We sell low-priced flying toys and want a palm-sized folding quadcopter with a camera, for beginners who carry it in a coat pocket.
We mould plastics, make and repair our own tools, print and assemble. Our regular suppliers cover springs, pressings, castings, turned parts, boards, motors, cells, wire, foam and packaging.

1. Volume: 300,000 a year. This is a cheap product, so piece cost and assembly time matter a great deal.
2. Size: folded, with propellers on, within 95 x 85 x 40 mm. Open, over the turning propellers, within 155 x 155 mm.
3. Mass: at most 55 g ready to fly. With our 3 g guard set fitted, full thrust must be at least 1.3 times the weight.
4. Guards: it must take our existing clip-on guards. Each has a tongue 4.5 mm wide and 0.6 mm thick, curved to a mean radius of 5.2 mm about the rotor axis. It drops in from above on the outer side and hooks under a bar 1.6 mm high.
5. Power: one 3.7 V lithium cell, about 11 W in hover, and ten minutes of flight (0.16 h). The battery comes out without tools, can't be connected the wrong way round, and charges from USB outside the craft.
6. Folding: by hand, with nothing to remove. The arms must stay open in flight.
7. Camera: live 720p picture. The user aims it by hand from at most 10° to at least 35° below level, and it stays there.
8. Handling loads: 30 N down on the top while it stands on a floor; 10 N rearward on the camera; 5 N up or down at the lens; 5 N sideways at any rotor.
9. Safety: if a propeller is held, its motor must switch off within one second.
10. Use: dry rooms and calm air, 10 to 40 °C, landing on hard floors.

---

**1. What sets the sizes**

Mass and flight time pull against each other, and the folded size limits the arms. The hardest handling case is 30 N on the roof: 7.5 N a foot on a flat floor, 15 N if only two diagonal feet bear. A sideways 5 N at a rotor tries to force the open arm past its stop. I aim for 42 g.

**2. Four 56 mm propellers, driven directly**

Larger discs need less power. At equal thrust, 46 mm propellers would raise the ideal hover power by 56/46, or 22%, and flight time is already short. A geared motor would add four pairs of gears and their noise, so each propeller is pressed straight on the 1 mm shaft of a 7 x 16 mm coreless motor.

Hover takes an estimated 0.65 mN m at 16,300 rpm. The motor stalls at 1.7 mN m and runs free at 46,000 rpm, so at that torque it could reach 46,000 x (1 - 0.65/1.7) = 28,000 rpm. At full throttle, motor and propeller balance near 20,000 rpm and 1 mN m. Thrust is then an estimated 73 g in all.

**3. Arms that fold toward a narrow waist**

If all four arms folded to the rear, the rear pods would end 27.4 + 19 + 6.6 = 53 mm behind the middle. With 45 mm ahead of it, the craft would be 98 mm long, over the 95 allowed. Instead the front arms fold back and the rear ones forward, through 117°, beside a body that narrows to 30 mm.

- Each arm is 19 mm from hinge to motor. Folded, the two pods on a side lie 17.1 mm apart between axes. Their guard loops reach 6.6 mm each, which leaves 3.9 mm. At 22 mm the loops would overlap.
- The rear hinges stand 20.8 mm from the middle. The pod's collar reaches 5.7 mm, so it clears the waist by about 0.15 mm as drawn. The hinge's play of 0.1 mm each way and moulding tolerances can use that up, so the gap must be worked out with them before release.
- Open, the discs span 2 x 41.0 + 56 = 138 mm across and 2 x 36.0 + 56 = 128 mm lengthways.

**4. One hinge for bearing, stop, click and wires**

Steel pins and springs would be simple, but one of each per arm makes 2.4 million loose pieces a year. All the functions are therefore moulded in.

- A 5.6 mm journal on the arm turns in a 5.8 mm socket in the upper shell. A 3.6 mm pin on the lower shell enters the arm from below.
- A key on the journal meets the end of a groove and stops the open arm. With 5 N at the motor: 5 x 19 / 3.45 = 28 N on 1.1 x 1.3 mm, or 19 MPa in bearing. The peak stress in the key is higher, an estimated 33 MPa.
- The fork's post stops the folded arm.
- A leaf with a 45° cone, parted from the lower lug by two slits, clicks against the arm's chamfered edge at both ends. It holds an estimated 15 mN m, against a motor reaction of 1 mN m.
- The motor leads pass up through the hollow pivot, where they only twist. Outside the hinge they would be pinched or pulled.

**5. A pod that is also the leg**

The motor goes into a sleeve from below. Four ribs on a 6.9 mm circle grip the 7 mm can, and a lip holds its front. A separate foot snaps on below, carries the can's rear and leads the wires up to the arm. A one-piece pod would have no way in for the motor except past the propeller end. The loop on the outer side gives the guard's tongue a 4.8 mm opening and about 0.75 mm behind the bar.

**6. A camera that clicks on**

The head hangs under the nose on two 3 mm pins. A screw would need setting, so a rubber pad squeezed onto the pins supplies the friction: an estimated 7 mN m, where a 2 g head needs about 0.1. The axis lies high and forward in the head, which keeps it 1.2 mm above the floor through its range of 8 to 43° below level.

**7. A battery that forms the belly**

A cell inside the body would need a door. The pack slides in from the rear on two rails, latches, and is itself the rear underside. Two cut corners key its connector, which also fits the charging lead.

The height is used up exactly: 0.75 floor + 6.5 cell + 0.7 squeezed foam + 0.8 lid = 8.75 mm. The 0.45 Ah cell, with a tenth in reserve, gives 0.45 x 0.9 / 3.1 A = 0.13 h. An 8 mm cell would fly longer, but it would lower the belly from 4.75 to 3.25 mm above the floor and cost thrust margin. I keep the thinner size, but before release the cell must change to one that holds 0.16 x 3.1 / 0.9 = 0.55 Ah. Whether one of the same size and weight can still give 11 A has to be settled with the supplier.

If all four motors start from rest on a full cell, they could draw 4 x 4.2 / 1.5 ohm = 11 A. The connector bears 9 A steadily and 15 A for a moment.

**8. Two shells round flat boards**

Four 1.4 x 5 mm screws from below close the 0.9 mm shells. The flight board lies between the hinges, with the video module under it. Each motor has a current shunt, and the controller limits a blocked motor to 2 A. That limit alone would miss a propeller held at hover throttle, where a blocked motor draws only about 1.8 A. A turning motor draws 1 / 1.8 = 0.56 of its blocked current in hover, and 1.4 / 2.5 = 0.56 at full throttle. The controller must therefore stop a motor after half a second at the limit, or above 0.7 of the current that it would draw if blocked at that throttle and cell voltage. The model has only the first of these rules yet.

**Making**

- Injection moulding for every plastic piece that we make; at this volume the tools are soon paid for.
- ABS for shells, key, visor, arms and camera head. It is stiff and glues well. Walls carry draft. The upper shell needs one slide for the visor's pocket, and the camera housing one at each side.
- PA6 for the feet, whose thin hooks must bend. PP for the propellers and for the battery case and lid, with their thin walls and latch.
- Foam and EPDM pads are die-cut. The FR4 flight board has all its parts on top.
- Bought: motors, cell, connectors, lamps, camera, video module, switch and screws.

**Assembly and service**

1. Fit the battery plug to the lower shell, click on the closed camera head, then tape down the video module, plug in the camera's ribbon and screw down the flight board.
2. Push each motor into its arm and snap on the foot. Thread the crimped leads up the pivot, and only then fit their plug, which is wider than the passage.
3. Stand the arms on the lower shell's pins and plug in. Two forks hold the long front leads.
4. Glue the key, foam and visor with its lamps into the upper shell. Plug in the lamps; a loop in their leads lets the shell lift off later.
5. Close the shells and drive four screws.
6. Weld the pack shut, slide it in and press on the propellers.

To change a motor, slide out the battery, which covers the two rear screws, pull off the propellers, open the shells, take its contacts out of their plug and unsnap the foot.

**Check against the brief**

- Volume: suits moulding; piece cost and assembly time not yet worked out, and both must be before release.
- Folded size: met, about 83 x 74 x 35 mm against 95 x 85 x 40, with the blades turned side by side.
- Open size: met, 138 x 128 mm against 155 x 155.
- Mass: 55 g met on an estimated 48 g; my own aim of 42 g is missed.
- Thrust with guards: 73/51 = 1.4, to be tested.
- Guards: the tongue fits the loop on sizes; its hold is to be tested.
- Hover power: 3.1 A x 3.7 V = 11.5 W, slightly over the 11 W. The craft must get lighter, unless the buyer, whom I have yet to ask, takes this as "about 11 W".
- Flight time: missed, about eight minutes instead of ten. The model still has the 0.45 Ah cell. The 0.55 Ah cell would only just reach the 0.16 h, on an estimated hover current, so the time is to be tested with it.
- Battery removal and keying: met, by a thumb latch and by 1 mm cut corners with 0.1 mm of play. Charging outside the craft needs a USB lead with its own charger, which is a separate product.
- Folding: met without guards; fitted guards must come off first, which goes against "nothing to remove". This stays open: if the buyer doesn't allow it, arms or guards must change. Holding open in flight is to be tested: the leaf is always lightly loaded and may relax.
- Camera range: met, 8 to 43° where 10 to 35° is asked. Picture and holding are to be tested.
- 30 N on top: an arm sees about 16 MPa on four feet and 32 MPa on two, which is close for ABS, and corners raise it. The peak at the arm's root must be worked out, and the root made deeper if it nears yield. Arms, lugs and roof are to be tested.
- Camera loads: 10 N gives about 1.3 MPa in the pins. At 5 N on the lens the head turns to its stop. The cheeks, the stops and the head's hold on its pins are to be tested.
- 5 N at a rotor: toward the waist the arm simply folds; the other way, the stop key and the fork are to be tested.
- Held propeller: missed at hover throttle as modelled, where the 2 A limit is never reached. The 0.7 rule must be added to the controller. It then takes half a second by design at every throttle, as a blocked motor's current lies above the 0.7 mark and a turning one's, at 0.56, below it. Switching off is to be tested at every throttle, with cold and hot motors, because a hot winding draws less.
- Dry use, 10 to 40 °C: no seals needed; the click and the friction are to be tested at both ends. Landings on hard floors are to be tested too.

design.py (build123d, millimetres) builds the pieces and their assembly, and ends with product, the parts list, where each made piece names the folder of its shop programs. Part 1 of 2:

FILE: design.py
"""Folding camera quadcopter. The nose points to -Y, and the craft's left side is +X."""

import functools
import math
from bisect import bisect

from build123d import *


WALL = 0.9  # of the two shells
PART_WALL = 1.1  # of the small mouldings
DRAFT = 1.0
FIT, DECK_GAP = 0.15, 0.3  # between small faces that nest, and round the deck in the upper shell's rim

# Hull. Heights are from the floor.
SEAM = 13.7  # rim of the upper shell, underside of the deck and the forks
BELLY = 5.1
NOSE_Y, NOSE_R, NOSE_ROUND = -44.5, 42, 0.45
TAIL_Y = 36
BROW_RUN = 5.5  # width over which a brow rises from the hood
# y, half width, height of the widest line, knee, top, fullness, brow, x where the brow starts, chin, rake
HULL = [
    (-45.5, 15.8, 19.3, 19.6, 21.1, 3.1, 1.9, 5.0, 16.9, 0),
    (-41.5, 16.8, 19.2, 19.6, 22.9, 2.9, 1.6, 5.3, 15.6, 0),
    (-38.0, 17.4, 19.0, 19.9, 24.2, 2.7, 1.5, 6.3, 13.6, 0),
    (-34.0, 18.0, 18.6, 20.5, 25.4, 2.5, 1.5, 8.0, 12.2, 0),
    (-30.0, 18.3, 17.5, 21.2, 26.4, 2.4, 1.2, 10.0, 11.0, 0),
    (-24.0, 18.7, 14.5, 22.2, 27.6, 2.3, 0.5, 12.0, 9.0, 0),
    (-17.0, 19.1, 13.0, 23.0, 28.5, 2.1, 0, 12.0, 8.0, 0),
    (-13.0, 18.3, 13.0, 23.7, 28.9, 2.1, 0, 12.0, 8.0, 0),
    (-8.0, 16.0, 13.0, 24.7, 29.3, 2.2, 0, 12.0, 8.0, 0),
    (-4.0, 15.1, 13.0, 24.9, 29.5, 2.2, 0, 12.0, 8.0, 0),
    (8.0, 15.0, 13.0, 24.9, 29.7, 2.2, 0, 12.0, 8.0, 0),
    (20.0, 15.0, 13.0, 24.5, 29.4, 2.2, 0, 12.0, 8.0, 0),
    (29.0, 15.0, 13.0, 23.8, 28.8, 2.2, 0, 12.0, 8.0, 1),
    (33.0, 14.2, 13.0, 23.2, 28.2, 2.2, 0, 12.0, 8.0, 2),
    (35.2, 12.5, 13.0, 22.4, 27.1, 2.3, 0, 12.0, 8.0, 3),
    (TAIL_Y, 10.5, 13.0, 21.5, 25.2, 2.4, 0, 12.0, 8.0, 3),
]
CHIN_OPENING = [(-41.3, 11.5, 2), (-38, 12.6, 2), (-34, 15.0, 1.2), (-30, 16.6, 0.5), (-24, 17.7, 0)]  # y, half width of the room over the chin, lift of its knee
PANEL_H = 0.5
PANEL_FRONT, PANEL_FADE, PANEL_REAR = -13.5, 17, 29
PANEL_SIDE = [(10.3, PANEL_FRONT - 0.6), (9.2, -4), (8.6, 9), (8.6, PANEL_REAR)]
PANEL_NOTCH = 0.9  # the front edge is hollow by this much
PANEL_CORED = 20.4  # up to this y the roof's underside follows the panel

# Power key: a round cap on a springy tail, in a keyhole in the panel
KEY_Y, KEY_D, KEY_SLOT, KEY_NECK, KEY_NECK_Y, KEY_TOP = 10.5, 5.9, 0.5, 3.1, 15.6, 30.2
KEY_TAIL_TOP, KEY_EYE_Y, KEY_EYE_D, KEY_PIN_D = 27.9, 23, 3.8, 1.5
PLUNGER_D = 1.8

# Visor and lamps
EYE_X, EYE_Z, EYE_W, EYE_H = 11, 19.5, 9.6, 5.6
EYE_RINGS = [((-0.1, 0.35), (0.45, 0.55)), ((0.4, 0.85), (1.3, 1.15))]  # depth and inset of the two steps of a reflector's dish
BAR_Z, BAR_H = 19.2, 2.7
VISOR_T, VISOR_SET = 2.4, 0.2  # thickness, and how far it lies behind the rim
VISOR_LEDGE_X = 14.9  # the visor's ends seat outside this
LAMP_D, LAMP_Y = 3, -37.8  # T-1 lamp; back of its flange

# Forks. A fork's own X runs along the open arm, its +Y toward the closed side.
FRONT_HINGE, REAR_HINGE = (24.1, -27.4), (20.8, 27.4)
SWEEP = 27  # an open arm, from square
FOLD = 90 + SWEEP  # folded, an arm lies along the waist
LUG_R, LUG_ROOT = 5.2, 12
LUG_TOP, SLOT_TOP, SLOT_FLOOR = 23.5, 20.3, 15.4
PAD_R, PAD_H = 2.9, 0.7
POST_T, POST_R = 1.2, 0.7  # the post on the open side, which stops the folded arm, and its blend into the upper lug
WALL_END = 2.8  # where the closed side's wall ends
WIRE_WAY_W, WIRE_WAY_TOP = 3.0, 23.3
JOURNAL_D, JOURNAL_H, PIVOT_BORE, PIVOT_PLAY, END_PLAY = 5.6, 2.1, 3.8, 0.2, 0.1
STOP_R, STOP_H, STOP_ANGLE = 4, 1.4, 28  # a key on the journal runs in a groove of the upper lug, whose solid end stops the open arm
PIN_TOP, PIN_LEAD_R, THRUST_D = 21.4, 0.8, 5.8  # the lower lug's pin runs up through the arm, round its leads
BRACE_IN, BRACE_T, BRACE_ASIDE, BRACE_TOP = 3.8, 1.2, 0.5, 20.1  # a rib from each lower lug to its screw well
# The detent is a 45 degree cone on a spring that two slits part from the lower lug. It is drawn unbent, into the arm's chamfer: with the play
# taken up it presses the arm on its stop with 0.9 N, and with 2.3 N on the way.
DETENT_R, DETENT_TIP, DETENT_LIFT, DETENT_PRELOAD = 0.8, 0.3, 0.75, 0.4
SPRING_ROOT, SPRING_SEAT, SPRING_NEAR, SPRING_FAR, SPRING_CLEAR, SLIT = 8, 4.8, 2.3, 6.1, 8.2, 1  # from the hinge, inward and toward the waist
CLIP_W, CLIP_GAP, CLIP_TOP = 3.8, 1.9, 23.4  # forks that keep the front motors' leads in line while the shell is closed

# Arm, about its motor's axis; the hinge lies toward -X
ARM_L, ARM_W = 19, 7
ARM_WALL = 1.05
ARM_UNDER, ROOT_TOP, BEAM_TOP = 16.4, 20.2, 21.7
STEP_X, STEP_RUN, STEP_R = -9.4, 1.2, 1.2
ARM_CHAMFER, ARM_ROUND = 0.3, 0.5
TRACK_R, TRACK_T = 5.1, 1.2  # the underside is closed from the key out to here, where the detent rides; the leads pass above
COLLAR_D, COLLAR_UNDER = 9.7, 15.6
BULGE_D, BULGE_W, BULGE_ROUND = 11.4, 5.6, 0.3
SLEEVE_D, SLEEVE_TOP, SLEEVE_MOUTH = 9.3, 29.2, 4.8
SLOT_W, SLOT_R, SHORT_SLOT_Z = 3.1, 0.4, 25.4
LOOP_IN, LOOP_OUT, LOOP_ANGLE, LOOP_GAP = 5.55, 6.6, 74, 4.8  # takes the tongue of a clip-on guard, which is an accessory
LOOP_UNDER, LOOP_SEAT, LOOP_BAR = 17.3, 19.5, 20.1
LEAD_WAY_W = 2.4

# Foot
CUP_D, CUP_UNDER, WINDOW_TOP = 9.1, 8.9, 13.2
PEG_D, PEG_TIP_D = 5.4, 4.3
PEG_WALL = 0.8
DUCT_W, DUCT_OUT = 4.2, 5.3
HOOK_W, HOOK_IN, HOOK_OUT, HOOK_BARB, HOOK_Z, HOOK_NOSE = 2.4, 3.6, 4.5, 0.35, 20.4, 1.1
HOOK_SPARE, SEAT_SPARE = 0.2, 0.7  # the foot can be pushed this far past its click, and four crush pips on its seat take a can up to 16.5 long
CUP_RIM = COLLAR_UNDER - HOOK_SPARE

# Motor: coreless 7 x 16 with a 1 mm shaft; the sleeve and the foot take the can of this standard size
MOTOR_D, MOTOR_L, SHAFT_D, SHAFT_OUT, MOTOR_NOSE_D = 7, 16, 1, 5, 2.5
MOTOR_TOP, MOTOR_CAP = 27.7, 0.4  # the can's front face; how deep the brush cap lies in its rim
MOTOR_PLAY, GRIP_L, RIB_R, CRUSH = 0.2, 7, 0.5, 0.1  # four ribs in the sleeve grip the can, this tight on diameter
SHAFT_CRUSH = 0.1  # three flats in a propeller's bore are crushed by the shaft, on diameter
PLUG_GRIP = 0.04

# Propeller
PROP_D, HUB_D, HUB_H, HEIGHT = 56, 4.2, 6.4, 35
BLADE_T, BLADE_EDGE, BLADE_CAMBER = 0.8, 0.5, 0.04
ROOT_SWELL, ROOT_END = 2.4, 5  # a blade thickens by this much from this radius inward, and blends into the hub
BLADE = [(0.8, 4, 32, 3.0), (5, 5.6, 25, 3.1), (10, 7.6, 19.5, 3.3), (15, 8.6, 16, 3.5), (20, 8.6, 13.5, 3.7), (24, 7.6, 12, 3.9), (29, 5, 11, 4.1)]  # radius, width, pitch angle, height on the hub
BLADE_PLAN = [(1, 1.3), (5, 2.3), (10, 3.3), (15, 3.9), (20, 3.8), (24.5, 3.0), (27.2, 1.6)]  # radius, half chord
FRONT_PROP, REAR_PROP, PARKED_PROP = 53, -46, 66

# Camera head, about the middle of its back; it looks along -Y
CAMERA_Y, CAMERA_Z, CAMERA_DIP, CAMERA_TILT = -36.6, 7.9, 8, 35
HEAD_FRONT, HEAD_SHOULDER, HEAD_WALL, HEAD_ROUND = -8, -3, 1.05, 0.5
FACE_W, FACE_H = 13.4, 9.5
HEAD_W, HEAD_TOP = 17.5, 6.8
FASCIA_W, FASCIA_H, FASCIA_T, LENS_D, PUPIL_D = 11.8, 7.6, 1.1, 5.6, 3
TILT_Y, TILT_Z = -2.5, 2.8  # the axis lies high and forward, so that the head stays 1.2 above the floor at any tilt
TRUNNION_D, TRUNNION_L, TRUNNION_PLAY, TRUNNION_SEAT = 3, 4.7, 0.2, 0.5  # the head clicks on: the trunnions pass a crest and drop into seats
DRAG_W, DRAG_L, DRAG_T, DRAG_Y = 14, 3, 2, -1.9  # a rubber pad, squeezed 0.4, keeps them there with 5 N and holds 7 N mm
HEEL_W, HEEL_END = 4, HEAD_WALL + 0.2
FINGER_GAP, FINGER_W, FINGER_PLAY = 6.3, 2.2, 0.4  # the deck's two stop fingers; the tongue of the head's back swings between them
MODULE_W, MODULE_T, MODULE_SEAT = 7, 3.2, HEAD_FRONT + FASCIA_T + HEAD_WALL
CHEEK_IN, CHEEK_OUT, CHEEK_R = 8.9, 11.2, 4.9
CHEEK_CORED, CHEEK_CORED_Z = (-37.3, -33.2), 4.4  # from y to y, and down to here, a cheek's inner face is hollow

# Keel and battery bay
KEEL_W, KEEL_FRONT, KEEL_REAR, KEEL_R = 29, -31.6, -19.2, 1.8
BAY_W, BAY_TOP = 15.4, 16  # the channel that the pack's rails run in
LEDGE_W, LEDGES = 1.2, [(-16, -3), (0, 13), (16, 28), (30.8, 34.9)]  # from y to y
RAMP_L, RAMP_H = 1.6, 0.5  # lead-in on each ledge and under each rail's nose
SPAR_Y = 29.8  # a wall across the bay's roof ties the rear screw wells together
ROOF_VENTS, ROOF_VENT_W = [(-17.5, 0), (13, 28)], 9.8  # windows in the bay's roof, from y to y
DECK_VENTS, DECK_VENT_X, DECK_VENT_W = [(-16.5, -6.4), (-2.6, 0.9), (6.1, 15.1)], 10.3, 3.2  # and in the deck beside it
DECK_RIB_Y = (-25, -10)  # two ribs carry the keel's side walls on into the deck
CATCH_Y, CATCH_L = 33.6, 3.2  # rear edge and length of the latch's window

# Battery pack
PACK_FRONT, PACK_REAR, PACK_UNDER, PACK_TOP = KEEL_REAR + 0.2, 35.5, 4.75, SEAM - 0.2
PACK_SLOPE_Y, PACK_SLOPE_Z, PACK_CORNER = 27, 9, 4.5
PACK_T, LID_T = 0.75, 0.8
WELD_SHEAR = 0.2  # the lid is this much too large on each side, and melts into the case's wall as it sinks onto the bulkheads
RAIL_T, RAIL_PLAY = 0.8, 0.2
LATCH_W, LATCH_T, LATCH_ROOT_T, LATCH_POST = 9.6, 1.1, 1.9, 2
LATCH_ROOT_Y, LATCH_UNDER, LATCH_BARB, TAB_TOP = 23, 14.8, 0.6, 19
TAB_W = 6
CELL_T, CELL_W, CELL_L, CELL_SEAL = 6.5, 25, 40, 3.5  # a 652540 pouch; its last 3.5 are the sealed edge
CELL_BOARD_W, CELL_BOARD_OUT = 18, 2  # the taped protection board lies on that edge and stands out beyond it
CELL_Y, CELL_Z = -13.5, PACK_UNDER + PACK_T  # its closed end and underside
CELL_PAD_W, CELL_PAD_L, CELL_PAD_T, CELL_ROOM = 22, 5, 1, 0.7  # a foam strip at each end and two on top, squeezed to this room
BULKHEADS_Y = (CELL_Y - CELL_ROOM - PACK_T / 2, CELL_Y + CELL_L + CELL_BOARD_OUT + CELL_ROOM + PACK_T / 2)
# Battery connector: two cut corners key the socket in the plug's shroud, in the charging lead and in its seat
POWER_W, POWER_H, POWER_KEY, POWER_SHROUD, POWER_PLAY = 6.4, 3.4, 1, 0.7, 0.1
POWER_L, POWER_NOSE, POWER_FLANGE, POWER_TAIL = 5, 3.2, 1.1, 1.6
POWER_PITCH, POWER_PIN_D = 2.5, 1
POWER_Z = BELLY + WALL + POWER_SHROUD + POWER_H / 2
POWER_RIB_L, POWER_RIB_TOP = 2.4, 8.4  # ribs behind the flanges take the plugging force

# Screws: 1.4 x 5 thread-forming
PILOT_D, CLEAR_D, WELL_D, BOSS_D = 1.1, 1.6, 3.1, 3.2
SCREW_SEAT, PILOT_L = 20, 4.9
SHELL_SCREWS = [(side * x, y) for x, y in ((9.8, -25.4), (10.9, 28.7)) for side in (1, -1)]

# Boards
BOARD_W, BOARD_FRONT, BOARD_REAR, BOARD_T, BOARD_Z, BOARD_R = 26, -17, 25, 0.8, 20.8, 2
BOARD_TOP = BOARD_Z + BOARD_T
BOARD_SCREWS = [(10.2, 3.5), (-10.2, 3.5)]
BOARD_RESTS = [(side * 10.2, y) for side in (1, -1) for y in (-4.5, 17)]
BOARD_HOLE_D = 1.6
SWITCH_W, SWITCH_BODY_H, SWITCH_H, SWITCH_BUTTON_D, SWITCH_TRAVEL, KEY_PLAY = 6, 3.5, 4.3, 3.5, 0.25, 0.3
SOCKET_L, SOCKET_H, SOCKET_PITCH = 4.3, 1.4, 1.2  # JST ACH
# x, y and turn of the two-pole sockets; unturned, the leads leave toward -Y
SOCKETS = {"front left": (9.4, -13.8, 0), "front right": (-9.4, -13.8, 0), "rear left": (7.4, 21.5, 90), "rear right": (-7.4, 21.5, -90),
           "left lamp": (3.2, -13.8, 0), "right lamp": (-3.2, -13.8, 0)}
VIDEO_SOCKET = (0, 21.6, 180)
POWER_PADS = [(2.4, -8.8), (-2.4, -8.8)]  # plus and minus
AERIAL_PAD = (-11.4, 15)
BAROMETER, FOAM_W, FOAM_T, PAD_CORNER = (8.6, 10), 6, 5, 0.8
FOAM_SEAT = BOARD_TOP + FOAM_T - 0.3  # the open-cell foam is stuck to a ring under the roof; its bare face lies on the barometer's port
VIDEO_W, VIDEO_L, VIDEO_Y, TAPE_W, TAPE_T = 15, 22, 6.5, 12, 0.3
VIDEO_Z = BAY_TOP + WALL + TAPE_T
LEAD_D, POWER_LEAD_D, RIBBON_T, RIBBON_W = 0.6, 1.2, 0.2, 3.5
BEND = 3.1  # a lead's bend radius, in diameters

UP = (Align.CENTER, Align.CENTER, Align.MIN)
DOWN = (Align.CENTER, Align.CENTER, Align.MAX)
SQUARE = Rotation(0, 0, -SWEEP)  # in a fork: X runs straight out from the body, and -Y toward the waist


def tan(degrees):
    return math.tan(math.radians(degrees))


def level(z):
    return Plane.XY.offset(z)


def station(y):
    """The plane across the craft at y; its own x and y are X and Z, and its normal points forward."""
    return Plane.XZ.offset(-y)


def eased(rows, count):
    """Rows at even steps, on curves that pass through the given ones and never overshoot them."""
    steps = [math.hypot(b[0] - a[0], b[1] - a[1]) for a, b in zip(rows, rows[1:])]
    rates = [[(v - u) / h for u, v in zip(a, b)] for a, b, h in zip(rows, rows[1:], steps)]
    slopes = [rates[0], *([2 * p * q / (p + q) if p * q > 0 else 0 for p, q in zip(a, b)] for a, b in zip(rates, rates[1:])), rates[-1]]
    out = []
    for i in range(count):
        s, k = i * sum(steps) / (count - 1), 0
        while k < len(steps) - 1 and s > steps[k]:
            s, k = s - steps[k], k + 1
        t, h = s / steps[k], steps[k]
        out.append([(1 + 2 * t) * (1 - t) ** 2 * a + t * (1 - t) ** 2 * h * p + t * t * (3 - 2 * t) * b + t * t * (t - 1) * h * q
                    for a, b, p, q in zip(rows[k], rows[k + 1], slopes[k], slopes[k + 1])])
    return out


def between(rows, y):
    """The row at y, on the straight line between its neighbours."""
    k = min(max(bisect([r[0] for r in rows], y), 1), len(rows) - 1)
    t = (y - rows[k - 1][0]) / (rows[k][0] - rows[k - 1][0])
    return [a + (b - a) * t for a, b in zip(rows[k - 1], rows[k])]


def hull_section(y, half, widest, knee, top, full, brow, brow_x, chin, rake):
    """Drafted sides, a vaulted roof with a brow over each eye, and a chin."""
    def at(x, z):
        return Vector(x, y - tan(rake) * (z - SEAM), z)

    def vault(width, base, rise, swell, power, stations):
        points = []
        for c in stations:
            s = (1 - c ** power) ** (1 / power)
            t = min(max((c * width - brow_x) / BROW_RUN, 0), 1)
            points.append((c * (width - tan(DRAFT) * abs(rise) * s), base + s * (rise + swell * t * t * (3 - 2 * t))))
        points = [at(x, z) for x, z in points] + [at(-x, z) for x, z in points[-2::-1]]
        lift = (points[1] - points[0]).length * 1.2
        way = (at(0, math.copysign(1, rise)) - at(0, 0)) * lift
        lean = Vector(-tan(DRAFT) * lift, 0, 0)
        return Edge.make_spline(points, [way + lean, lean - way], parameters=list(range(len(points))), scale=False)

    shoulder = half - tan(DRAFT) * (knee - widest)
    roof = vault(shoulder, knee, top - knee, brow, full, (1, 0.985, 0.945, 0.88, 0.79, 0.69, 0.58, 0.47, 0.36, 0.25, 0.13, 0))
    under = vault(half, widest, chin - widest, -brow / 2, 2.8, (1, 0.98, 0.92, 0.81, 0.65, 0.46, 0.24, 0))
    return Wire([Edge.make_line(at(half, widest), at(shoulder, knee)), roof, Edge.make_line(at(-shoulder, knee), at(-half, widest)), under])


def room_rows(wall):
    """The hull's rows less a wall, with sides that run straight down past the seam."""
    fine, rows = eased(HULL, 80), []
    for y in [CHIN_OPENING[0][0], *(r[0] for r in HULL[2:])]:
        y, half, widest, knee, top, full, brow, brow_x, chin, rake = between(fine, y)
        ahead, behind = between(fine, y - 0.5), between(fine, y + 0.5)
        flare, climb = math.atan(behind[1] - ahead[1]), math.atan(behind[4] - ahead[4])
        inner = half - wall * math.cos(flare)
        if y <= CHIN_OPENING[-1][0]:
            _, opening, lift = between(CHIN_OPENING, y)
            inner, knee = opening + WALL - wall, knee + lift
            if not rows:
                y, rake = y - WALL + wall, -DRAFT
        else:
            y += wall * math.sin(flare) if y < TAIL_Y else -wall
        rows.append((y, inner, SEAM - 1, knee - wall / 4, top - wall * (1 + abs(climb) / 8), full, brow, brow_x, SEAM - 5, rake))
    return rows


@functools.cache
def hull(wall=0):
    """The body's outer shape, or the room that a wall leaves in it."""
    return Solid.make_loft([hull_section(*row) for row in eased(room_rows(wall) if wall else HULL, 34)])


def nose_drum(setback):
    """The nose's front is a part of this upright drum."""
    with BuildPart() as drum:
        with Locations((0, NOSE_Y + NOSE_R, 0)):
            Cylinder(NOSE_R - setback, HEIGHT, rotation=(0, 0, 90), align=UP)
    return drum.part


def visor_outline(y, grow=0):
    with BuildSketch(station(y)) as outline:
        with Locations((EYE_X, EYE_Z), (-EYE_X, EYE_Z)):
            Ellipse(EYE_W / 2 + grow, EYE_H / 2 + grow)
        with Locations((0, BAR_Z)):
            Rectangle(2 * EYE_X, BAR_H + 2 * grow)
        fillet([v for v in outline.vertices() if abs(v.X) < EYE_X], 4 - grow)
    return outline.sketch


def at_forks(shape):
    """A shape drawn about the rear left hinge, at all four forks."""
    turned = shape.rotate(Axis.Z, SWEEP)
    left = [turned.moved(Location(REAR_HINGE)), turned.mirror(Plane.XZ).moved(Location(FRONT_HINGE))]
    return left + [s.mirror(Plane.YZ) for s in left]


def lug_outline(z, radius):
    with BuildSketch(level(z)) as outline:
        Circle(radius)
        Rectangle(LUG_ROOT, 2 * radius, align=(Align.MAX, Align.CENTER))
    return outline.sketch


def sector(z, radius, start, end):
    with BuildSketch(level(z)) as wedge:
        with BuildLine():
            arc = CenterArc((0, 0), radius, start, end - start)
            Polyline(arc @ 1, (0, 0), arc @ 0)
        make_face()
    return wedge.sketch


def fork_opening(z, inset=0):
    """What lies between the closed side's wall and the post, seen from above."""
    side, back, post, far = ARM_W / 2 + 0.1 - inset, LUG_R - WALL - inset, POST_T - LUG_R + inset, LUG_ROOT + 1
    with BuildSketch(level(z)) as opening:
        Polygon((-far, post), (far, post), (far, far), (WALL_END + inset, far), (WALL_END + inset, side), (1, side), (-0.5, back), (-far, back), align=None)
        with Locations(SQUARE * Location((-side, 0))):
            Rectangle(far, far, align=(Align.MIN, Align.MAX))
    return opening.sketch


def fork_block():
    with BuildPart() as block:
        extrude(lug_outline(SEAM, LUG_R + 0.1), amount=LUG_TOP - SEAM, taper=DRAFT)
        fillet([e for e in block.edges().group_by(Axis.Z)[-1] if e.center().X > 1 - LUG_ROOT], 1)
        extrude(lug_outline(LUG_TOP - 0.5, PAD_R), amount=PAD_H + 0.5)
        fillet([e for e in block.edges().group_by(Axis.Z)[-1] if e.center().X > 1 - LUG_ROOT], 0.55)
    return block.part


def fork_slot():
    """The room for the arm's root, the socket for its journal, the groove for its key and the way for its leads."""
    socket_r, post = (JOURNAL_D + PIVOT_PLAY) / 2, -ARM_W / 2 - 0.1
    with BuildPart() as slot:
        extrude(fork_opening(SEAM - 1), amount=SLOT_TOP - SEAM + 1, taper=DRAFT / 2)
        extrude(lug_outline(SEAM - 1, LUG_R + 1), amount=LUG_TOP, mode=Mode.INTERSECT)
        with BuildSketch(Plane(SQUARE * Plane.XZ.offset(LUG_R + 1.1).location)):
            with Locations((post, SLOT_TOP)):
                Rectangle(POST_R, POST_R, align=(Align.MIN, Align.MAX))
            with Locations((post + POST_R, SLOT_TOP - POST_R)):
                Circle(POST_R, mode=Mode.SUBTRACT)
        extrude(amount=LUG_R, mode=Mode.SUBTRACT)
        with Locations((0, 0, SLOT_TOP)):
            Cylinder(socket_r, JOURNAL_H, align=UP)
            Cone(socket_r + 0.25, socket_r, 0.25, align=UP)
            Cylinder(PIVOT_BORE / 2, WIRE_WAY_TOP - SLOT_TOP, align=UP)
        extrude(sector(SLOT_TOP, STOP_R + 0.1, -FOLD - STOP_ANGLE / 2 - 1, STOP_ANGLE / 2 + 0.3), amount=STOP_H)
        extrude(lug_outline(SLOT_TOP, WIRE_WAY_W / 2), amount=WIRE_WAY_TOP - SLOT_TOP)
        with BuildSketch(Plane.YZ.offset(-LUG_ROOT)) as hollow:
            with Locations((0, SLOT_TOP)):
                Rectangle(2 * (LUG_R - POST_T - 0.1), LUG_TOP - WALL - SLOT_TOP, align=(Align.CENTER, Align.MIN))
            fillet(hollow.vertices().group_by(Axis.Y)[-1], 1.5)
        extrude(amount=LUG_ROOT - socket_r - WALL)
    return slot.part


def panel_outline(inset=0):
    edge = [(x - inset, y + inset) for x, y in PANEL_SIDE]
    with BuildSketch() as outline:
        with BuildLine():
            side = Spline(edge)
            other = Spline([(-x, y) for x, y in edge])
            SagittaArc(other @ 0, side @ 0, PANEL_NOTCH)
            Line(side @ 1, other @ 1)
        make_face()
        fillet(outline.vertices(), 1.8)
    return outline.sketch


def panel_room():
    """Keeps the wall even under the panel."""
    with BuildPart() as room:
        with BuildSketch(level(26)):
            add(panel_outline(WALL + 0.4))
            with Locations((0, PANEL_CORED)):
                Rectangle(KEEL_W, KEEL_W, align=(Align.CENTER, Align.MIN), mode=Mode.SUBTRACT)
        extrude(amount=4)
        add(hull(WALL).moved(Location((0, 0, PANEL_H))), mode=Mode.INTERSECT)
    return room.part


def top_panel():
    """The raised panel on the roof, which runs out toward the tail."""
    fine, rows = eased(HULL, 80), []
    for k in range(12):
        row = between(fine, PANEL_FRONT - 2 + k * (PANEL_REAR - PANEL_FRONT + 3) / 11)
        row[4] += PANEL_H * (1.1 - 0.8 * (max(row[0] - PANEL_FADE, 0) / (PANEL_REAR - PANEL_FADE)) ** 1.5)
        rows.append(row)
    with BuildPart() as panel:
        with BuildSketch(level(26)):
            add(panel_outline())
        with BuildSketch(level(31)):
            add(panel_outline().transform_geometry(Matrix([[0.94, 0, 0, 0], [0, 0.97, 0, 0.2], [0, 0, 1, 0]])))
        loft()
        add(Solid.make_loft([hull_section(*row) for row in rows]), mode=Mode.INTERSECT)
    return panel.part


def key_outline(z, grow=0, end=0):
    with BuildSketch(level(z)) as outline:
        with Locations((0, KEY_Y)):
            Circle(KEY_D / 2 + grow)
            Rectangle(KEY_NECK + 2 * grow, KEY_NECK_Y - KEY_Y + end, align=(Align.CENTER, Align.MIN))
    return outline.sketch


def visor_pocket():
    """Open to the room behind, but for a ledge at each end."""
    with BuildPart() as ends:
        with BuildSketch():
            with Locations((0, NOSE_Y)):
                Trapezoid(2 * VISOR_LEDGE_X + 0.3, 15, 89, align=(Align.CENTER, Align.MIN))
        extrude(amount=HEIGHT)
        ledges = nose_drum(VISOR_SET + VISOR_T) - ends.part
    with BuildPart() as pocket:
        loft([visor_outline(NOSE_Y - 0.5, 0.14), visor_outline(NOSE_Y + 13, -0.02)])
        add(ledges, mode=Mode.SUBTRACT)
    return pocket.part


def tail_notch():
    """Lets the battery bay through the tail."""
    with BuildPart() as notch:
        with BuildSketch(level(SEAM - 1)):
            with Locations((0, TAIL_Y)):
                Rectangle(BAY_W + 2 * WALL + 2 * FIT + 0.1, 4)
        extrude(amount=BAY_TOP + WALL + 1.1 - SEAM, taper=DRAFT * 0.6)
    return notch.part


@functools.cache
def make_upper_shell():
    with BuildPart() as room:
        add([hull(WALL), panel_room()])
        for x, y in SHELL_SCREWS:
            with Locations((x, y, SCREW_SEAT + WALL)):
                Cone(BOSS_D / 2 - 0.1, BOSS_D / 2 - 0.1 + 10 * tan(DRAFT * 0.7), 10, align=UP, mode=Mode.SUBTRACT)
        with Locations((0, KEY_EYE_Y, KEY_TAIL_TOP)):  # seat and pin for the key's eye
            Cylinder(KEY_EYE_D / 2, 2, align=UP, mode=Mode.SUBTRACT)
            Cone(KEY_PIN_D / 2 - 0.2, KEY_PIN_D / 2, 1.6, align=DOWN, mode=Mode.SUBTRACT)
        with BuildSketch(level(FOAM_SEAT)):  # seat of the sensor foam
            with Locations(BAROMETER):
                Circle(FOAM_W / 2 - 0.4)
                Circle(FOAM_W / 2 - 0.4 - WALL, mode=Mode.SUBTRACT)
        extrude(amount=3.4, mode=Mode.SUBTRACT)
    with BuildPart() as shell:
        add(hull())
        add(nose_drum(0), mode=Mode.INTERSECT)
        fillet(shell.faces().filter_by(GeomType.CYLINDER).edges(), NOSE_ROUND)
        with Locations((0, 0, SEAM)):
            Box(60, 100, SEAM, align=DOWN, mode=Mode.SUBTRACT)
        add(top_panel())
        add(at_forks(fork_block()))
        add(room.part, mode=Mode.SUBTRACT)
        add(at_forks(fork_slot()), mode=Mode.SUBTRACT)
        add(visor_pocket(), mode=Mode.SUBTRACT)
        extrude(key_outline(KEY_TAIL_TOP, KEY_SLOT, 0.1), amount=4, mode=Mode.SUBTRACT)
        add(tail_notch(), mode=Mode.SUBTRACT)
        with Locations(*[(x, y, SCREW_SEAT + WALL) for x, y in SHELL_SCREWS]):
            Cone(PILOT_D / 2 + 0.02, PILOT_D / 2 + 0.02 - PILOT_L * tan(DRAFT * 0.55), PILOT_L, align=UP, mode=Mode.SUBTRACT)
            Cone(PILOT_D / 2 + 0.25, PILOT_D / 2, 0.3, align=UP, mode=Mode.SUBTRACT)
    return shell.part


@functools.cache
def make_power_key():
    under = KEY_TOP - PART_WALL - 0.2
    with BuildPart() as key:
        extrude(key_outline(under), amount=KEY_TOP - under)
        fillet(key.edges().group_by(Axis.Z)[-1], 0.2)
        with BuildSketch(level(KEY_TAIL_TOP)):
            with Locations((0, KEY_EYE_Y)):
                Circle(KEY_EYE_D / 2)
                Rectangle(KEY_NECK, KEY_EYE_Y - KEY_NECK_Y, align=(Align.CENTER, Align.MAX))
                Circle(KEY_PIN_D / 2 + 0.03, mode=Mode.SUBTRACT)
        extrude(amount=-PART_WALL)
        with Locations((0, KEY_NECK_Y, under)):
            Box(KEY_NECK, PART_WALL, under - KEY_TAIL_TOP + PART_WALL, align=(Align.CENTER, Align.MAX, Align.MAX))
        with Locations((0, KEY_Y, under)):
            Cone(PLUNGER_D / 2 - 0.1, PLUNGER_D / 2, under - BOARD_TOP - SWITCH_H - KEY_PLAY, align=DOWN)
        with BuildSketch(level(KEY_TOP)):  # the power symbol, moulded in
            with Locations((0, KEY_Y)):
                SlotArc(Edge.make_circle(1.6, start_angle=135, end_angle=405), 0.5)
            with Locations((0, KEY_Y + 1.2)):
                SlotOverall(1.6, 0.5, rotation=90)
        extrude(amount=-0.2, mode=Mode.SUBTRACT)
    return key.part


def detent_place():
    """The detent bears on the arm's chamfered edge, open and folded."""
    aside = ARM_W / 2 - ARM_CHAMFER + DETENT_TIP + DETENT_LIFT - DETENT_PRELOAD
    return aside / tan(FOLD / 2), -aside


def pivot_pin():
    """A full round below the arm's leads; above, it is open on the side that they sweep."""
    radius, foot = (PIVOT_BORE - PIVOT_PLAY) / 2, ARM_UNDER - END_PLAY
    with BuildPart() as pin:
        with Locations((0, 0, foot)):
            Cone(radius, radius - (PIN_TOP - foot) * tan(DRAFT * 0.6), PIN_TOP - foot, align=UP)
        chamfer(pin.edges().group_by(Axis.Z)[-1], 0.3)
        for z, grow in ((ARM_UNDER + TRACK_T, 0), (PIN_TOP, 0.05)):
            with BuildSketch(level(z)):
                add(sector(0, PIVOT_BORE, -FOLD, 0))
                offset(amount=PIN_LEAD_R + grow)
        loft(mode=Mode.SUBTRACT)
    return pin.part


def lower_lug():
    """Carries the arm's thrust face and pin, and beside them the detent's spring."""
    with BuildPart() as lug:
        extrude(lug_outline(SEAM, LUG_R + 0.1), amount=SLOT_FLOOR - SEAM)
        fillet([e for e in lug.edges().group_by(Axis.Z)[0] if e.center().X > 0], 0.5)
        with Locations((*detent_place(), SLOT_FLOOR)):
            Cylinder(DETENT_R, ARM_UNDER + DETENT_LIFT - SLOT_FLOOR, align=UP)
        chamfer(lug.edges().group_by(Axis.Z)[-1], DETENT_R - DETENT_TIP)
        with BuildSketch(level(SLOT_FLOOR)):
            Circle(THRUST_D / 2)
            with Locations(SQUARE):
                Rectangle(SPRING_ROOT - 1, THRUST_D, align=(Align.MAX, Align.CENTER))
            with Locations(SQUARE * Location((0, SLIT - SPRING_NEAR - 0.05))):
                Rectangle(2 * LUG_ROOT, LUG_ROOT, align=(Align.CENTER, Align.MAX), mode=Mode.SUBTRACT)
        extrude(amount=ARM_UNDER - END_PLAY - SLOT_FLOOR)
        extrude(fork_opening(SEAM - 1, FIT), amount=6, mode=Mode.INTERSECT)
        extrude(lug_outline(SEAM, LUG_R + 0.1), amount=6, mode=Mode.INTERSECT)
        with Locations(SQUARE * Location((-ARM_W / 2, -SPRING_FAR - 0.1, SEAM))):
            Box(LUG_ROOT, LUG_ROOT, 2, align=(Align.MAX, Align.MAX, Align.MIN), mode=Mode.SUBTRACT)
        with Locations(SQUARE * Location((0.5 - SPRING_ROOT, 0, SEAM))):  # the spring's root
            Box(SPRING_SEAT, SPRING_FAR + 0.5, SLOT_FLOOR - SEAM, align=(Align.MAX, Align.MAX, Align.MIN))
        add(pivot_pin())
    return lug.part


def spring_slits():
    """The near slit steps aside for the detent; the far one frees the spring from the deck."""
    near, step = -SPRING_NEAR, 0.85
    edge = [(-SPRING_ROOT, near), (PIVOT_BORE / 2, near), (THRUST_D / 2 + 0.2, near + step), (LUG_R + 1, near + step)]
    with BuildPart() as slits:
        with BuildSketch(Plane(SQUARE * level(SEAM).location)) as plan:
            Polygon(*edge, *[(x, y + SLIT) for x, y in edge[::-1]], align=None)
            with Locations((-SPRING_ROOT, -SPRING_FAR)):
                Rectangle(SPRING_ROOT - ARM_W / 2, SPRING_CLEAR - SPRING_FAR, align=(Align.MIN, Align.MAX))
            fillet(plan.vertices().group_by(Axis.X)[0], SLIT * 0.4)
        extrude(amount=PIN_TOP - SEAM, taper=-DRAFT * 0.6)
    return slits.part


def rib(x, y, length, thickness, foot, top):
    """Stands about (x, y), long in X, with its draft."""
    with BuildPart() as blade:
        with BuildSketch(level(top)):
            with Locations((x, y)):
                Rectangle(length, thickness)
        extrude(amount=foot - top, taper=-DRAFT * 0.6)
    return blade.part


def deck_outline(z):
    edge = [(r[1], r[0]) for r in eased(room_rows(WALL + DECK_GAP), 24)]
    with BuildSketch(level(z)) as outline:
        with BuildLine():
            left = Spline(edge)
            right = Spline([(-x, y) for x, y in edge])
            Line(left @ 0, right @ 0)
            Line(left @ 1, right @ 1)
        make_face()
    return outline.sketch


def on_head(y, z):
    """Where a point of the camera head lies in the craft."""
    point = (Location((0, CAMERA_Y, CAMERA_Z), (CAMERA_DIP, 0, 0)) * Location((0, y, z))).position
    return point.Y, point.Z


def keel_block(wall=0):
    with BuildPart() as keel:
        with BuildSketch(level(SEAM + 2 * wall + 0.1)) as plan:
            with Locations((0, (KEEL_FRONT + KEEL_REAR) / 2)):
                Rectangle(KEEL_W - 2 * wall, KEEL_REAR - KEEL_FRONT - 2 * wall)
            fillet(plan.vertices().group_by(Axis.Y)[0], 2.6 - wall)
        extrude(amount=BELLY - SEAM - wall - 0.1, taper=DRAFT * 0.7)
        fillet([e for e in keel.edges().group_by(Axis.Z)[0] if e.center().Y < KEEL_REAR - 2], KEEL_R - wall)
    return keel.part


def cheek():
    """The left one of the two ears that the camera tilts between."""
    low, front = CAMERA_Z - CHEEK_R, CAMERA_Y - CHEEK_R
    with BuildPart() as ear:
        with BuildSketch(level(SEAM + 0.1)):
            with Locations(((CHEEK_IN + CHEEK_OUT) / 2, CAMERA_Y)):
                Rectangle(CHEEK_OUT - CHEEK_IN + 0.1, 4 * CHEEK_R)
        extrude(amount=low - SEAM - 1, taper=DRAFT * 0.6)
        with BuildSketch(Plane.YZ) as side:
            Polygon((front + 0.3, low), (KEEL_FRONT - 0.6, low), (KEEL_FRONT + 0.6, SEAM + 1), (front + 0.2, SEAM + 1), align=None)
            fillet(side.vertices().group_by(Axis.Y)[0].sort_by(Axis.X)[0], CHEEK_R)
            fillet(side.vertices().group_by(Axis.Y)[0].sort_by(Axis.X)[-1], 2.2)
        extrude(amount=CHEEK_OUT + 1, mode=Mode.INTERSECT)
        fillet([e for e in ear.faces().sort_by(Axis.X)[-1].edges() if e.center().Z < SEAM], 1)
        with Locations(Location((CHEEK_IN + 0.5, *on_head(TILT_Y, TILT_Z)), (0, -90, 0))):
            Cylinder(TRUNNION_D / 2, TRUNNION_L + 0.5, align=UP)
        chamfer(ear.faces().sort_by(Axis.X)[0].edges(), 0.2)
    return ear.part


def cheek_rooms():
    front, rear = CHEEK_CORED
    with BuildPart() as rooms:
        with BuildSketch(level(SEAM + WALL + 0.1)):
            with Locations(*[(side * (CHEEK_OUT - WALL - 2), (front + rear) / 2) for side in (1, -1)]):
                RectangleRounded(4, rear - front, 0.5)
        extrude(amount=CHEEK_CORED_Z - SEAM - WALL - 0.1, taper=DRAFT * 0.6)
    return rooms.part


def camera_opening(z):
    """The deck is open over the camera; two fingers stop the head at the top of its range."""
    stop = on_head(0, HEAD_TOP - HEAD_WALL)[0]
    with BuildSketch(level(z)) as opening:
        with Locations((0, KEEL_FRONT - 0.6)):
            Rectangle(2 * CHEEK_IN - 0.1, 12, align=(Align.CENTER, Align.MAX))
        with Locations(*[(side * (FINGER_GAP + FINGER_W) / 2, stop + 0.02) for side in (1, -1)]):
            Rectangle(FINGER_W, 6, align=(Align.CENTER, Align.MIN), mode=Mode.SUBTRACT)
    return opening.sketch


def ledge_windows(z):
    """The ledges' plan: the mould reaches them through windows in the bay's roof."""
    with BuildSketch(level(z)) as plan:
        for front, rear in LEDGES:
            with Locations(*[(side * (BAY_W - LEDGE_W) / 2, (front + rear) / 2) for side in (1, -1)]):
                Rectangle(LEDGE_W, rear - front)
    return plan.sketch


def power_outline(y, grow=0):
    """The connector's section about its axis, with the two cut corners below."""
    with BuildSketch(station(y)) as outline:
        Rectangle(POWER_W + 2 * grow, POWER_H + 2 * grow)
        chamfer(outline.vertices().group_by(Axis.Y)[0], POWER_KEY + grow * 0.58)
    return outline.sketch


def power_notch(y, grow, top):
    """Half of the connector drops down this notch in a wall at y, and seats only the right way up."""
    half, low, key = POWER_W / 2 + grow + POWER_PLAY, POWER_Z - POWER_H / 2 - grow, POWER_KEY + grow * 0.58
    side = [(half - key, low), (half, low + key), (half + (top - low) * tan(DRAFT * 0.6), top)]
    with BuildPart() as notch:
        with BuildSketch(station(y)):
            Polygon(*side, *[(-x, z) for x, z in side[::-1]], align=None)
        extrude(amount=WALL / 2 + 0.2, both=True)
    return notch.part


def plug_notch():
    return power_notch(KEEL_REAR - WALL / 2, POWER_SHROUD, BAY_TOP + WALL)


def braces():
    """The left side's ribs from the lower lugs to the screw wells, and its fork for the front motor's leads."""
    wall_x = (KEEL_W - WALL + 0.2) / 2
    with BuildPart() as ribs:
        for (x, y), (well, _) in zip((FRONT_HINGE, REAR_HINGE), SHELL_SCREWS[::2]):
            line = y - math.copysign(BRACE_ASIDE, y)
            add(rib((x - BRACE_IN + well) / 2, line, x - BRACE_IN - well, BRACE_T, SEAM + WALL, BRACE_TOP))
            if y < KEEL_REAR:
                add(rib((wall_x + well) / 2, line, wall_x - well - 0.4, BRACE_T + 0.1, BELLY + WALL, SEAM + WALL))
        add(rib(wall_x, sum(DECK_RIB_Y) / 2, WALL, DECK_RIB_Y[1] - DECK_RIB_Y[0], SEAM + WALL, BAY_TOP + WALL))
        clip = FRONT_HINGE[1] + (FRONT_HINGE[0] - wall_x) * tan(SWEEP)
        add(rib(wall_x, clip, WALL - 0.14, CLIP_W, BAY_TOP + WALL, CLIP_TOP))
        with Locations((wall_x, clip, CLIP_TOP)):
            Box(2 * WALL, CLIP_GAP, 2.5 * LEAD_D, align=DOWN, mode=Mode.SUBTRACT)
    return ribs.part


@functools.cache
def make_lower_shell():
    bay_front = KEEL_REAR - WALL
    with BuildPart() as shell:
        extrude(deck_outline(SEAM), amount=WALL, dir=(0, 0, 1))
        add(at_forks(lower_lug()))
        add(keel_block())
        add(keel_block(WALL), mode=Mode.SUBTRACT)
        add([cheek(), cheek().mirror(Plane.YZ)])
        extrude(camera_opening(SEAM), amount=2, mode=Mode.SUBTRACT)
        add(cheek_rooms(), mode=Mode.SUBTRACT)
        # battery bay: a channel with a row of ramped ledges on each side
        with Locations((0, (bay_front + TAIL_Y - 0.1) / 2, SEAM)):
            Box(BAY_W + 2 * WALL, TAIL_Y - 0.1 - bay_front, BAY_TOP + WALL - SEAM, align=UP)
        add(rib(0, SPAR_Y, 2 * SHELL_SCREWS[-2][0], WALL, SEAM + WALL, SCREW_SEAT + WALL - 0.2))
        with Locations((0, KEEL_REAR, SEAM)):
            Box(BAY_W, 60, BAY_TOP - SEAM, align=(Align.CENTER, Align.MIN, Align.MIN), mode=Mode.SUBTRACT)
        for side in (1, -1):
            with BuildSketch(Plane.YZ.offset(side * BAY_W / 2)):
                for front, rear in LEDGES:
                    Polygon((front, SEAM), (rear, SEAM), (rear, SEAM + WALL - RAMP_H), (rear - RAMP_L, SEAM + WALL), (front, SEAM + WALL), align=None)
            extrude(amount=-side * LEDGE_W)
        extrude(ledge_windows(BAY_TOP), amount=WALL, mode=Mode.SUBTRACT)
        with Locations((0, CATCH_Y - CATCH_L / 2, BAY_TOP)):
            Box(TAB_W + 0.8, CATCH_L, WALL, align=UP, mode=Mode.SUBTRACT)
        with BuildSketch(level(BAY_TOP)):
            for front, rear in ROOF_VENTS:
                with Locations((0, (front + rear) / 2)):
                    RectangleRounded(ROOF_VENT_W, rear - front, 1.5)
        with BuildSketch(level(SEAM)):
            for front, rear in DECK_VENTS:
                with Locations((DECK_VENT_X, (front + rear) / 2), (-DECK_VENT_X, (front + rear) / 2)):
                    RectangleRounded(DECK_VENT_W, rear - front, 1)
        extrude(amount=WALL, mode=Mode.SUBTRACT)
        add([braces(), braces().mirror(Plane.YZ)])
        add(at_forks(spring_slits()), mode=Mode.SUBTRACT)
        # seat of the battery plug
        add(plug_notch(), mode=Mode.SUBTRACT)
        with Locations(*[(side * (POWER_W / 2 + POWER_SHROUD + 0.7), KEEL_REAR - WALL - POWER_FLANGE - 0.25, BELLY + WALL) for side in (1, -1)]):
            Box(PART_WALL, POWER_RIB_L, POWER_RIB_TOP + 0.4 - BELLY - WALL, align=(Align.CENTER, Align.MAX, Align.MIN))
        # wells for the shell screws
        for x, y in SHELL_SCREWS:
            floor = BELLY if y < KEEL_REAR else SEAM
            flare = (SCREW_SEAT - floor) * tan(DRAFT * 0.6)
            with Locations((x, y, floor + 0.5)):
                Cone(WELL_D / 2 + 0.9 + flare, WELL_D / 2 + 0.9, SCREW_SEAT + WALL - floor - 0.5, align=UP)
            with Locations((x, y, floor)):
                Cone(WELL_D / 2 + flare, WELL_D / 2, SCREW_SEAT - floor, align=UP, mode=Mode.SUBTRACT)
                Cylinder(CLEAR_D / 2, SCREW_SEAT + WALL - floor, align=UP, mode=Mode.SUBTRACT)
        # bosses and rests of the flight board
        for (x, y), size in [(p, BOSS_D) for p in BOARD_SCREWS] + [(p, 1.6) for p in BOARD_RESTS]:
            foot = BAY_TOP + WALL if abs(x) < BAY_W / 2 else SEAM + WALL
            with Locations((x, y, foot)):
                Cone(size / 2 + (BOARD_Z - foot) * tan(DRAFT), size / 2, BOARD_Z - foot, align=UP)
        with Locations(*[(x, y, BOARD_Z) for x, y in BOARD_SCREWS]):
            Cylinder(PILOT_D / 2, 5.6, align=DOWN, mode=Mode.SUBTRACT)
    return shell.part

@functools.cache
def make_visor():
    with BuildPart() as visor:
        extrude(visor_outline(NOSE_Y - 1), amount=-8)
        add(nose_drum(VISOR_SET), mode=Mode.INTERSECT)
        add(nose_drum(VISOR_SET + VISOR_T), mode=Mode.SUBTRACT)
        for side in (1, -1):
            with Locations(Location((side * EYE_X, LAMP_Y - 1, EYE_Z), (90, 0, 0))):
                Cylinder(LAMP_D / 2 + 1, 2.6, align=UP)
            slant = side * math.asin(EYE_X / NOSE_R)
            normal = Vector(math.sin(slant), -math.cos(slant), 0)
            face = Plane(Vector(0, NOSE_Y + NOSE_R, EYE_Z) + normal * (NOSE_R - VISOR_SET), x_dir=(-normal.Y, normal.X, 0), z_dir=normal)
            for ring in EYE_RINGS:
                for depth, inset in ring:
                    with BuildSketch(face.offset(-depth)):
                        Ellipse(EYE_W / 2 - inset * 1.6, EYE_H / 2 - inset)
                loft(mode=Mode.SUBTRACT)
            with Locations(Location((side * EYE_X, LAMP_Y, EYE_Z), (90, 0, 0))):
                Cylinder(LAMP_D / 2 + 0.05, 8, align=UP, mode=Mode.SUBTRACT)
    return visor.part


def beam_outline(z, inset=0):
    with BuildSketch(level(z)) as outline:
        with Locations((-ARM_L, 0)):
            Circle(ARM_W / 2 - inset)
            Rectangle(ARM_L, ARM_W - 2 * inset, align=(Align.MIN, Align.CENTER))
    return outline.sketch


def beam_profile(drop=0):
    """The beam's top from the side: low under the fork, a ramp, and high to the collar."""
    with BuildSketch(Plane.XZ) as profile:
        ramp = STEP_X + drop * 0.4
        Polygon((-2 * ARM_L, 0), (1, 0), (1, BEAM_TOP - drop), (ramp, BEAM_TOP - drop), (ramp - STEP_RUN, ROOT_TOP - drop), (-2 * ARM_L, ROOT_TOP - drop), align=None)
        fillet([v for v in profile.vertices() if -ARM_L < v.X < 0], STEP_R)
    return profile.sketch


def guard_loop():
    with BuildPart() as loop:
        with BuildSketch(Plane.XZ.rotated((0, 0, -LOOP_ANGLE / 2))) as post:
            with BuildLine():
                SagittaArc((LOOP_OUT, LOOP_BAR), (COLLAR_D / 2 - 0.4, LOOP_UNDER), 0.6)
                Polyline((LOOP_OUT, LOOP_BAR), (LOOP_OUT, BEAM_TOP), (LOOP_IN, BEAM_TOP), (LOOP_IN, LOOP_SEAT), (COLLAR_D / 2 - 0.4, LOOP_SEAT), (COLLAR_D / 2 - 0.4, LOOP_UNDER))
            make_face()
            fillet(post.vertices().group_by(Axis.Y)[-1], 0.3)
        revolve(axis=Axis.Z, revolution_arc=LOOP_ANGLE)
        Box(2 * LOOP_OUT + 1, LOOP_GAP, LOOP_BAR, align=UP, mode=Mode.SUBTRACT)
    return loop.part


def track_bridge(z):
    """Where the detent's track crosses the leads' way."""
    with BuildSketch(level(z)) as plan:
        with Locations((-ARM_L, 0)):
            Circle(TRACK_R)
            Circle(STOP_R, mode=Mode.SUBTRACT)
        Rectangle(ARM_L, LEAD_WAY_W + 0.1, align=(Align.MAX, Align.CENTER), mode=Mode.INTERSECT)
    return plan.sketch


def arm_room():
    """The motor's bore, the channel for its leads, the hollow pivot and the hooks' pockets, all open below."""
    with BuildPart() as room:
        with BuildSketch(level(ARM_UNDER - 0.01)):
            with Locations((-ARM_L, 0)):
                Rectangle(ARM_L, ARM_W - 2 * ARM_WALL, align=(Align.MIN, Align.CENTER))
                Circle(TRACK_R - 0.02, mode=Mode.SUBTRACT)
            Circle(COLLAR_D / 2 + 0.2, mode=Mode.SUBTRACT)
            split(bisect_by=Plane.YZ.offset(-1), keep=Keep.BOTTOM)
        extrude(amount=BEAM_TOP - ARM_UNDER, taper=DRAFT * 0.6)
        extrude(beam_profile(ARM_WALL), amount=ARM_W, both=True, mode=Mode.INTERSECT)
        with BuildSketch(level(COLLAR_UNDER)):
            Rectangle(ARM_L, LEAD_WAY_W, align=(Align.MAX, Align.CENTER))
        extrude(amount=ROOT_TOP - ARM_WALL - COLLAR_UNDER, taper=DRAFT * 0.6)
        extrude(track_bridge(COLLAR_UNDER), amount=ROOT_TOP - COLLAR_UNDER, mode=Mode.SUBTRACT)
        with BuildSketch(level(COLLAR_UNDER)):
            with Locations((-ARM_L, 0)):
                Circle(PIVOT_BORE / 2 + 0.02)
        extrude(amount=ROOT_TOP + JOURNAL_H + 0.1 - COLLAR_UNDER, taper=DRAFT * 0.6)
        with BuildSketch(Plane.XZ):
            bore = (MOTOR_D + MOTOR_PLAY) / 2
            Polygon((0, COLLAR_UNDER), (bore + 0.4, COLLAR_UNDER), (bore + 0.09, COLLAR_UNDER + 0.3), (bore, MOTOR_TOP - 2.9), (bore, MOTOR_TOP), (0, MOTOR_TOP), align=None)
        revolve(axis=Axis.Z)
        with Locations((0, 0, MOTOR_TOP - GRIP_L)), PolarLocations((MOTOR_D - CRUSH) / 2 + RIB_R, 4, start_angle=45):
            Cylinder(RIB_R, GRIP_L, align=UP, mode=Mode.SUBTRACT)
            Cone(RIB_R - 0.3, RIB_R, 1.2, align=DOWN, mode=Mode.SUBTRACT)
        with BuildSketch(level(COLLAR_UNDER)):
            Rectangle(HOOK_W + 0.35, 2 * HOOK_OUT + 1)
            Circle(HOOK_OUT + 0.1, mode=Mode.INTERSECT)
        extrude(amount=HOOK_Z - COLLAR_UNDER, taper=DRAFT * 0.6)
    return room.part


def sleeve_slots():
    """Two long slots that run down to the hooks' ledges, and two short ones."""
    with BuildPart() as slots:
        with BuildSketch(level(SHORT_SLOT_Z)):
            Rectangle(SLEEVE_D + 1, SLOT_W - 0.2)
        extrude(amount=SLEEVE_TOP + 1 - SHORT_SLOT_Z, taper=-DRAFT * 0.6)
        fillet(slots.edges().group_by(Axis.Z)[0].filter_by(Axis.X), SLOT_R)
        with BuildSketch(level(HOOK_Z)):
            Rectangle(SLOT_W - 0.2, BULGE_D)
            Circle(HOOK_OUT + HOOK_BARB + 0.03, mode=Mode.INTERSECT)
        extrude(amount=SLEEVE_TOP + 1 - HOOK_Z, taper=-DRAFT * 0.6)
        Cylinder(MOTOR_D / 2 - 0.1, MOTOR_TOP, align=UP, mode=Mode.SUBTRACT)
        with Locations((0, 0, MOTOR_TOP)):
            Cone(MOTOR_D / 2 - 0.1, MOTOR_D / 2 - 0.15, 3, align=UP, mode=Mode.SUBTRACT)
    return slots.part


@functools.cache
def make_arm():
    with BuildPart() as beam:
        extrude(beam_outline(ARM_UNDER), amount=BEAM_TOP - ARM_UNDER + 1, taper=DRAFT * 0.6)
        extrude(beam_profile(), amount=ARM_W, both=True, mode=Mode.INTERSECT)
        chamfer([e for e in beam.edges().group_by(Axis.Z)[0] if e.center().X < -1], ARM_CHAMFER)
        fillet([e for e in beam.edges() if e.bounding_box().min.Z > ROOT_TOP - 0.1 and (abs(e.center().Y) > 1 or e.center().X < -ARM_L)], ARM_ROUND)
    with BuildPart() as collar:
        with BuildSketch(level(COLLAR_UNDER)) as plan:
            Circle(BULGE_D / 2)
            Rectangle(BULGE_W, BULGE_D + 1, mode=Mode.INTERSECT)
            fillet(plan.vertices(), 0.5)
        extrude(amount=BEAM_TOP - COLLAR_UNDER, taper=DRAFT * 0.8)
        fillet(collar.edges().group_by(Axis.Z)[-1], BULGE_ROUND)
        with BuildSketch(level(COLLAR_UNDER)):
            Circle(COLLAR_D / 2)
        extrude(amount=BEAM_TOP - COLLAR_UNDER, taper=DRAFT * 0.8)
    with BuildPart() as arm:
        with Locations((0, 0, BEAM_TOP)):
            Cone(SLEEVE_D / 2, SLEEVE_D / 2 - (SLEEVE_TOP - BEAM_TOP) * tan(DRAFT), SLEEVE_TOP - BEAM_TOP, align=UP)
        fillet(arm.edges().group_by(Axis.Z)[-1], 1)
        add([collar.part, beam.part, guard_loop()])
        with Locations((-ARM_L, 0, ROOT_TOP)):
            Cylinder(JOURNAL_D / 2, JOURNAL_H, align=UP)
        chamfer([e for e in arm.edges().filter_by(GeomType.CIRCLE) if abs(e.center().Z - ROOT_TOP - JOURNAL_H) < 0.01], 0.3)
        extrude(sector(ROOT_TOP, STOP_R, -STOP_ANGLE / 2, STOP_ANGLE / 2).moved(Location((-ARM_L, 0))), amount=STOP_H)
        add(arm_room(), mode=Mode.SUBTRACT)
        extrude(track_bridge(ARM_UNDER + TRACK_T), amount=ROOT_TOP - ARM_UNDER, mode=Mode.SUBTRACT)  # hidden under the upper lug
        add(sleeve_slots(), mode=Mode.SUBTRACT)
        with Locations((0, 0, MOTOR_TOP)):
            Cylinder(SLEEVE_MOUTH / 2, SLEEVE_TOP - MOTOR_TOP, align=UP, mode=Mode.SUBTRACT)
    return arm.part


def foot_room():
    seat, floor = MOTOR_TOP - MOTOR_L - SEAT_SPARE, CUP_UNDER + WALL
    with BuildPart() as room:
        with BuildSketch(Plane.XZ):
            bore = MOTOR_D / 2 + 0.05
            Polygon((0, WALL), (PEG_TIP_D / 2 - PEG_WALL, 1.4), (PEG_D / 2 - PEG_WALL, floor), (bore - 0.5, floor), (bore - 0.45, seat), (bore, seat),
                    (bore + 0.05, CUP_RIM - 0.3), (bore + 0.25, CUP_RIM), (bore + 0.25, ARM_UNDER), (0, ARM_UNDER), align=None)
        revolve(axis=Axis.Z)
        with Locations((0, 0, seat)), PolarLocations(MOTOR_D / 2 - 0.1, 4, start_angle=45):
            Cone(0.34, 0.2, SEAT_SPARE, align=UP, mode=Mode.SUBTRACT)
        with BuildSketch(level(floor)):
            Rectangle(DUCT_OUT - WALL, LEAD_WAY_W - 0.4, align=(Align.MAX, Align.CENTER))
        extrude(amount=ARM_UNDER - floor, taper=-DRAFT * 0.6)
    return room.part


def foot_windows():
    with BuildPart() as windows:
        with BuildSketch(level(CUP_UNDER - 0.5)):
            Rectangle(SLOT_W + 0.1, CUP_D + 1)
            Rectangle(CUP_D / 2 + 0.5, SLOT_W + 0.1, align=(Align.MIN, Align.CENTER))
        extrude(amount=WINDOW_TOP - CUP_UNDER + 0.5, taper=DRAFT)
        fillet(windows.edges().group_by(Axis.Z)[-1], SLOT_R)
        Cylinder(PEG_D / 2 + 0.1, WINDOW_TOP, align=UP, mode=Mode.SUBTRACT)
    return windows.part


def hook():
    """A piece of the cup's wall that runs up into the collar; a ramp leads its barb in."""
    with BuildPart() as finger:
        with BuildSketch(Plane.XZ):
            Polygon((HOOK_IN, CUP_RIM - 0.5), (HOOK_OUT + 0.03, CUP_RIM - 0.5), (HOOK_OUT - 0.02, HOOK_Z), (HOOK_OUT + HOOK_BARB, HOOK_Z),
                    (HOOK_OUT + HOOK_BARB, HOOK_Z + 0.2), (HOOK_OUT - 0.05, HOOK_Z + HOOK_NOSE), (HOOK_IN + 0.5, HOOK_Z + HOOK_NOSE),
                    (HOOK_IN + 0.25, HOOK_Z), align=None)
        revolve(axis=Axis.Z)
        with BuildSketch(level(CUP_RIM - 1)):
            Rectangle(HOOK_W, BULGE_D / 2, align=(Align.CENTER, Align.MIN))
        extrude(amount=8, taper=DRAFT * 0.6, mode=Mode.INTERSECT)
    return finger.part


@functools.cache
def make_foot():
    with BuildPart() as duct:
        with BuildSketch(level(ARM_UNDER - HOOK_SPARE)) as plan:
            Rectangle(DUCT_OUT, DUCT_W, align=(Align.MAX, Align.CENTER))
            fillet(plan.vertices().group_by(Axis.X)[0], 1.6)
        extrude(amount=CUP_UNDER - ARM_UNDER + HOOK_SPARE, taper=DRAFT)
        fillet([e for e in duct.edges().group_by(Axis.Z)[0] if e.center().X < -1], 1.2)
        with Locations((0, 0, CUP_RIM)):
            Cylinder(COLLAR_D / 2 + 0.1, 2, align=UP, mode=Mode.SUBTRACT)
    with BuildPart() as foot:
        with BuildSketch(Plane.XZ) as side:
            Polygon((0, 0), (PEG_TIP_D / 2, 0), (PEG_D / 2, CUP_UNDER), (CUP_D / 2 - 0.15, CUP_UNDER), (CUP_D / 2, CUP_RIM), (0, CUP_RIM), align=None)
            fillet(side.vertices().group_by(Axis.Y)[0].sort_by(Axis.X)[-1], 1.6)
            fillet([v for v in side.vertices() if v.X > PEG_D / 2 + 1 and abs(v.Y - CUP_UNDER) < 0.01], 1.1)
        revolve(axis=Axis.Z)
        add(duct.part)
        add(foot_room(), mode=Mode.SUBTRACT)
        add(foot_windows(), mode=Mode.SUBTRACT)
        add([hook(), hook().rotate(Axis.Z, 180)])
    return foot.part


def blade_line(radius, width, pitch, height, offset):
    """A blade's cambered section at a radius along +X, raised by offset(s); s runs from -1 at the trailing to 1 at the leading edge."""
    return [Vector(radius, s * width / 2, height + s * width / 2 * tan(pitch) + BLADE_CAMBER * width * (0.6 - s * s) + offset(s)) for s in (-1, -0.5, 0, 0.5, 1)]


def blade():
    sections = []
    for row in eased(BLADE, 22):
        def half(s, pitch=row[2], swell=ROOT_SWELL * (max(ROOT_END - row[0], 0) / (ROOT_END - BLADE[0][0])) ** 2):
            return (BLADE_EDGE + swell / 2 + (BLADE_T - BLADE_EDGE + swell / 2) * (1 - s * s)) / 2 / math.cos(math.radians(pitch))
        over, under = blade_line(*row, half), blade_line(*row, lambda s: -half(s))
        sections.append(Wire([Edge.make_spline(over), Edge.make_line(over[-1], under[-1]), Edge.make_spline(under[::-1]), Edge.make_line(under[0], over[0])]))
    with BuildPart() as wing:
        add(Solid.make_loft(sections))
        with BuildSketch():
            with BuildLine():
                root = [(r, -c) for r, c in BLADE_PLAN]
                rim = Spline(*BLADE_PLAN, (PROP_D / 2, 0), *root[::-1])
                Line(rim @ 0, rim @ 1)
            make_face()
        extrude(amount=HUB_H, dir=(0, 0, 1), mode=Mode.INTERSECT)
    return wing.part
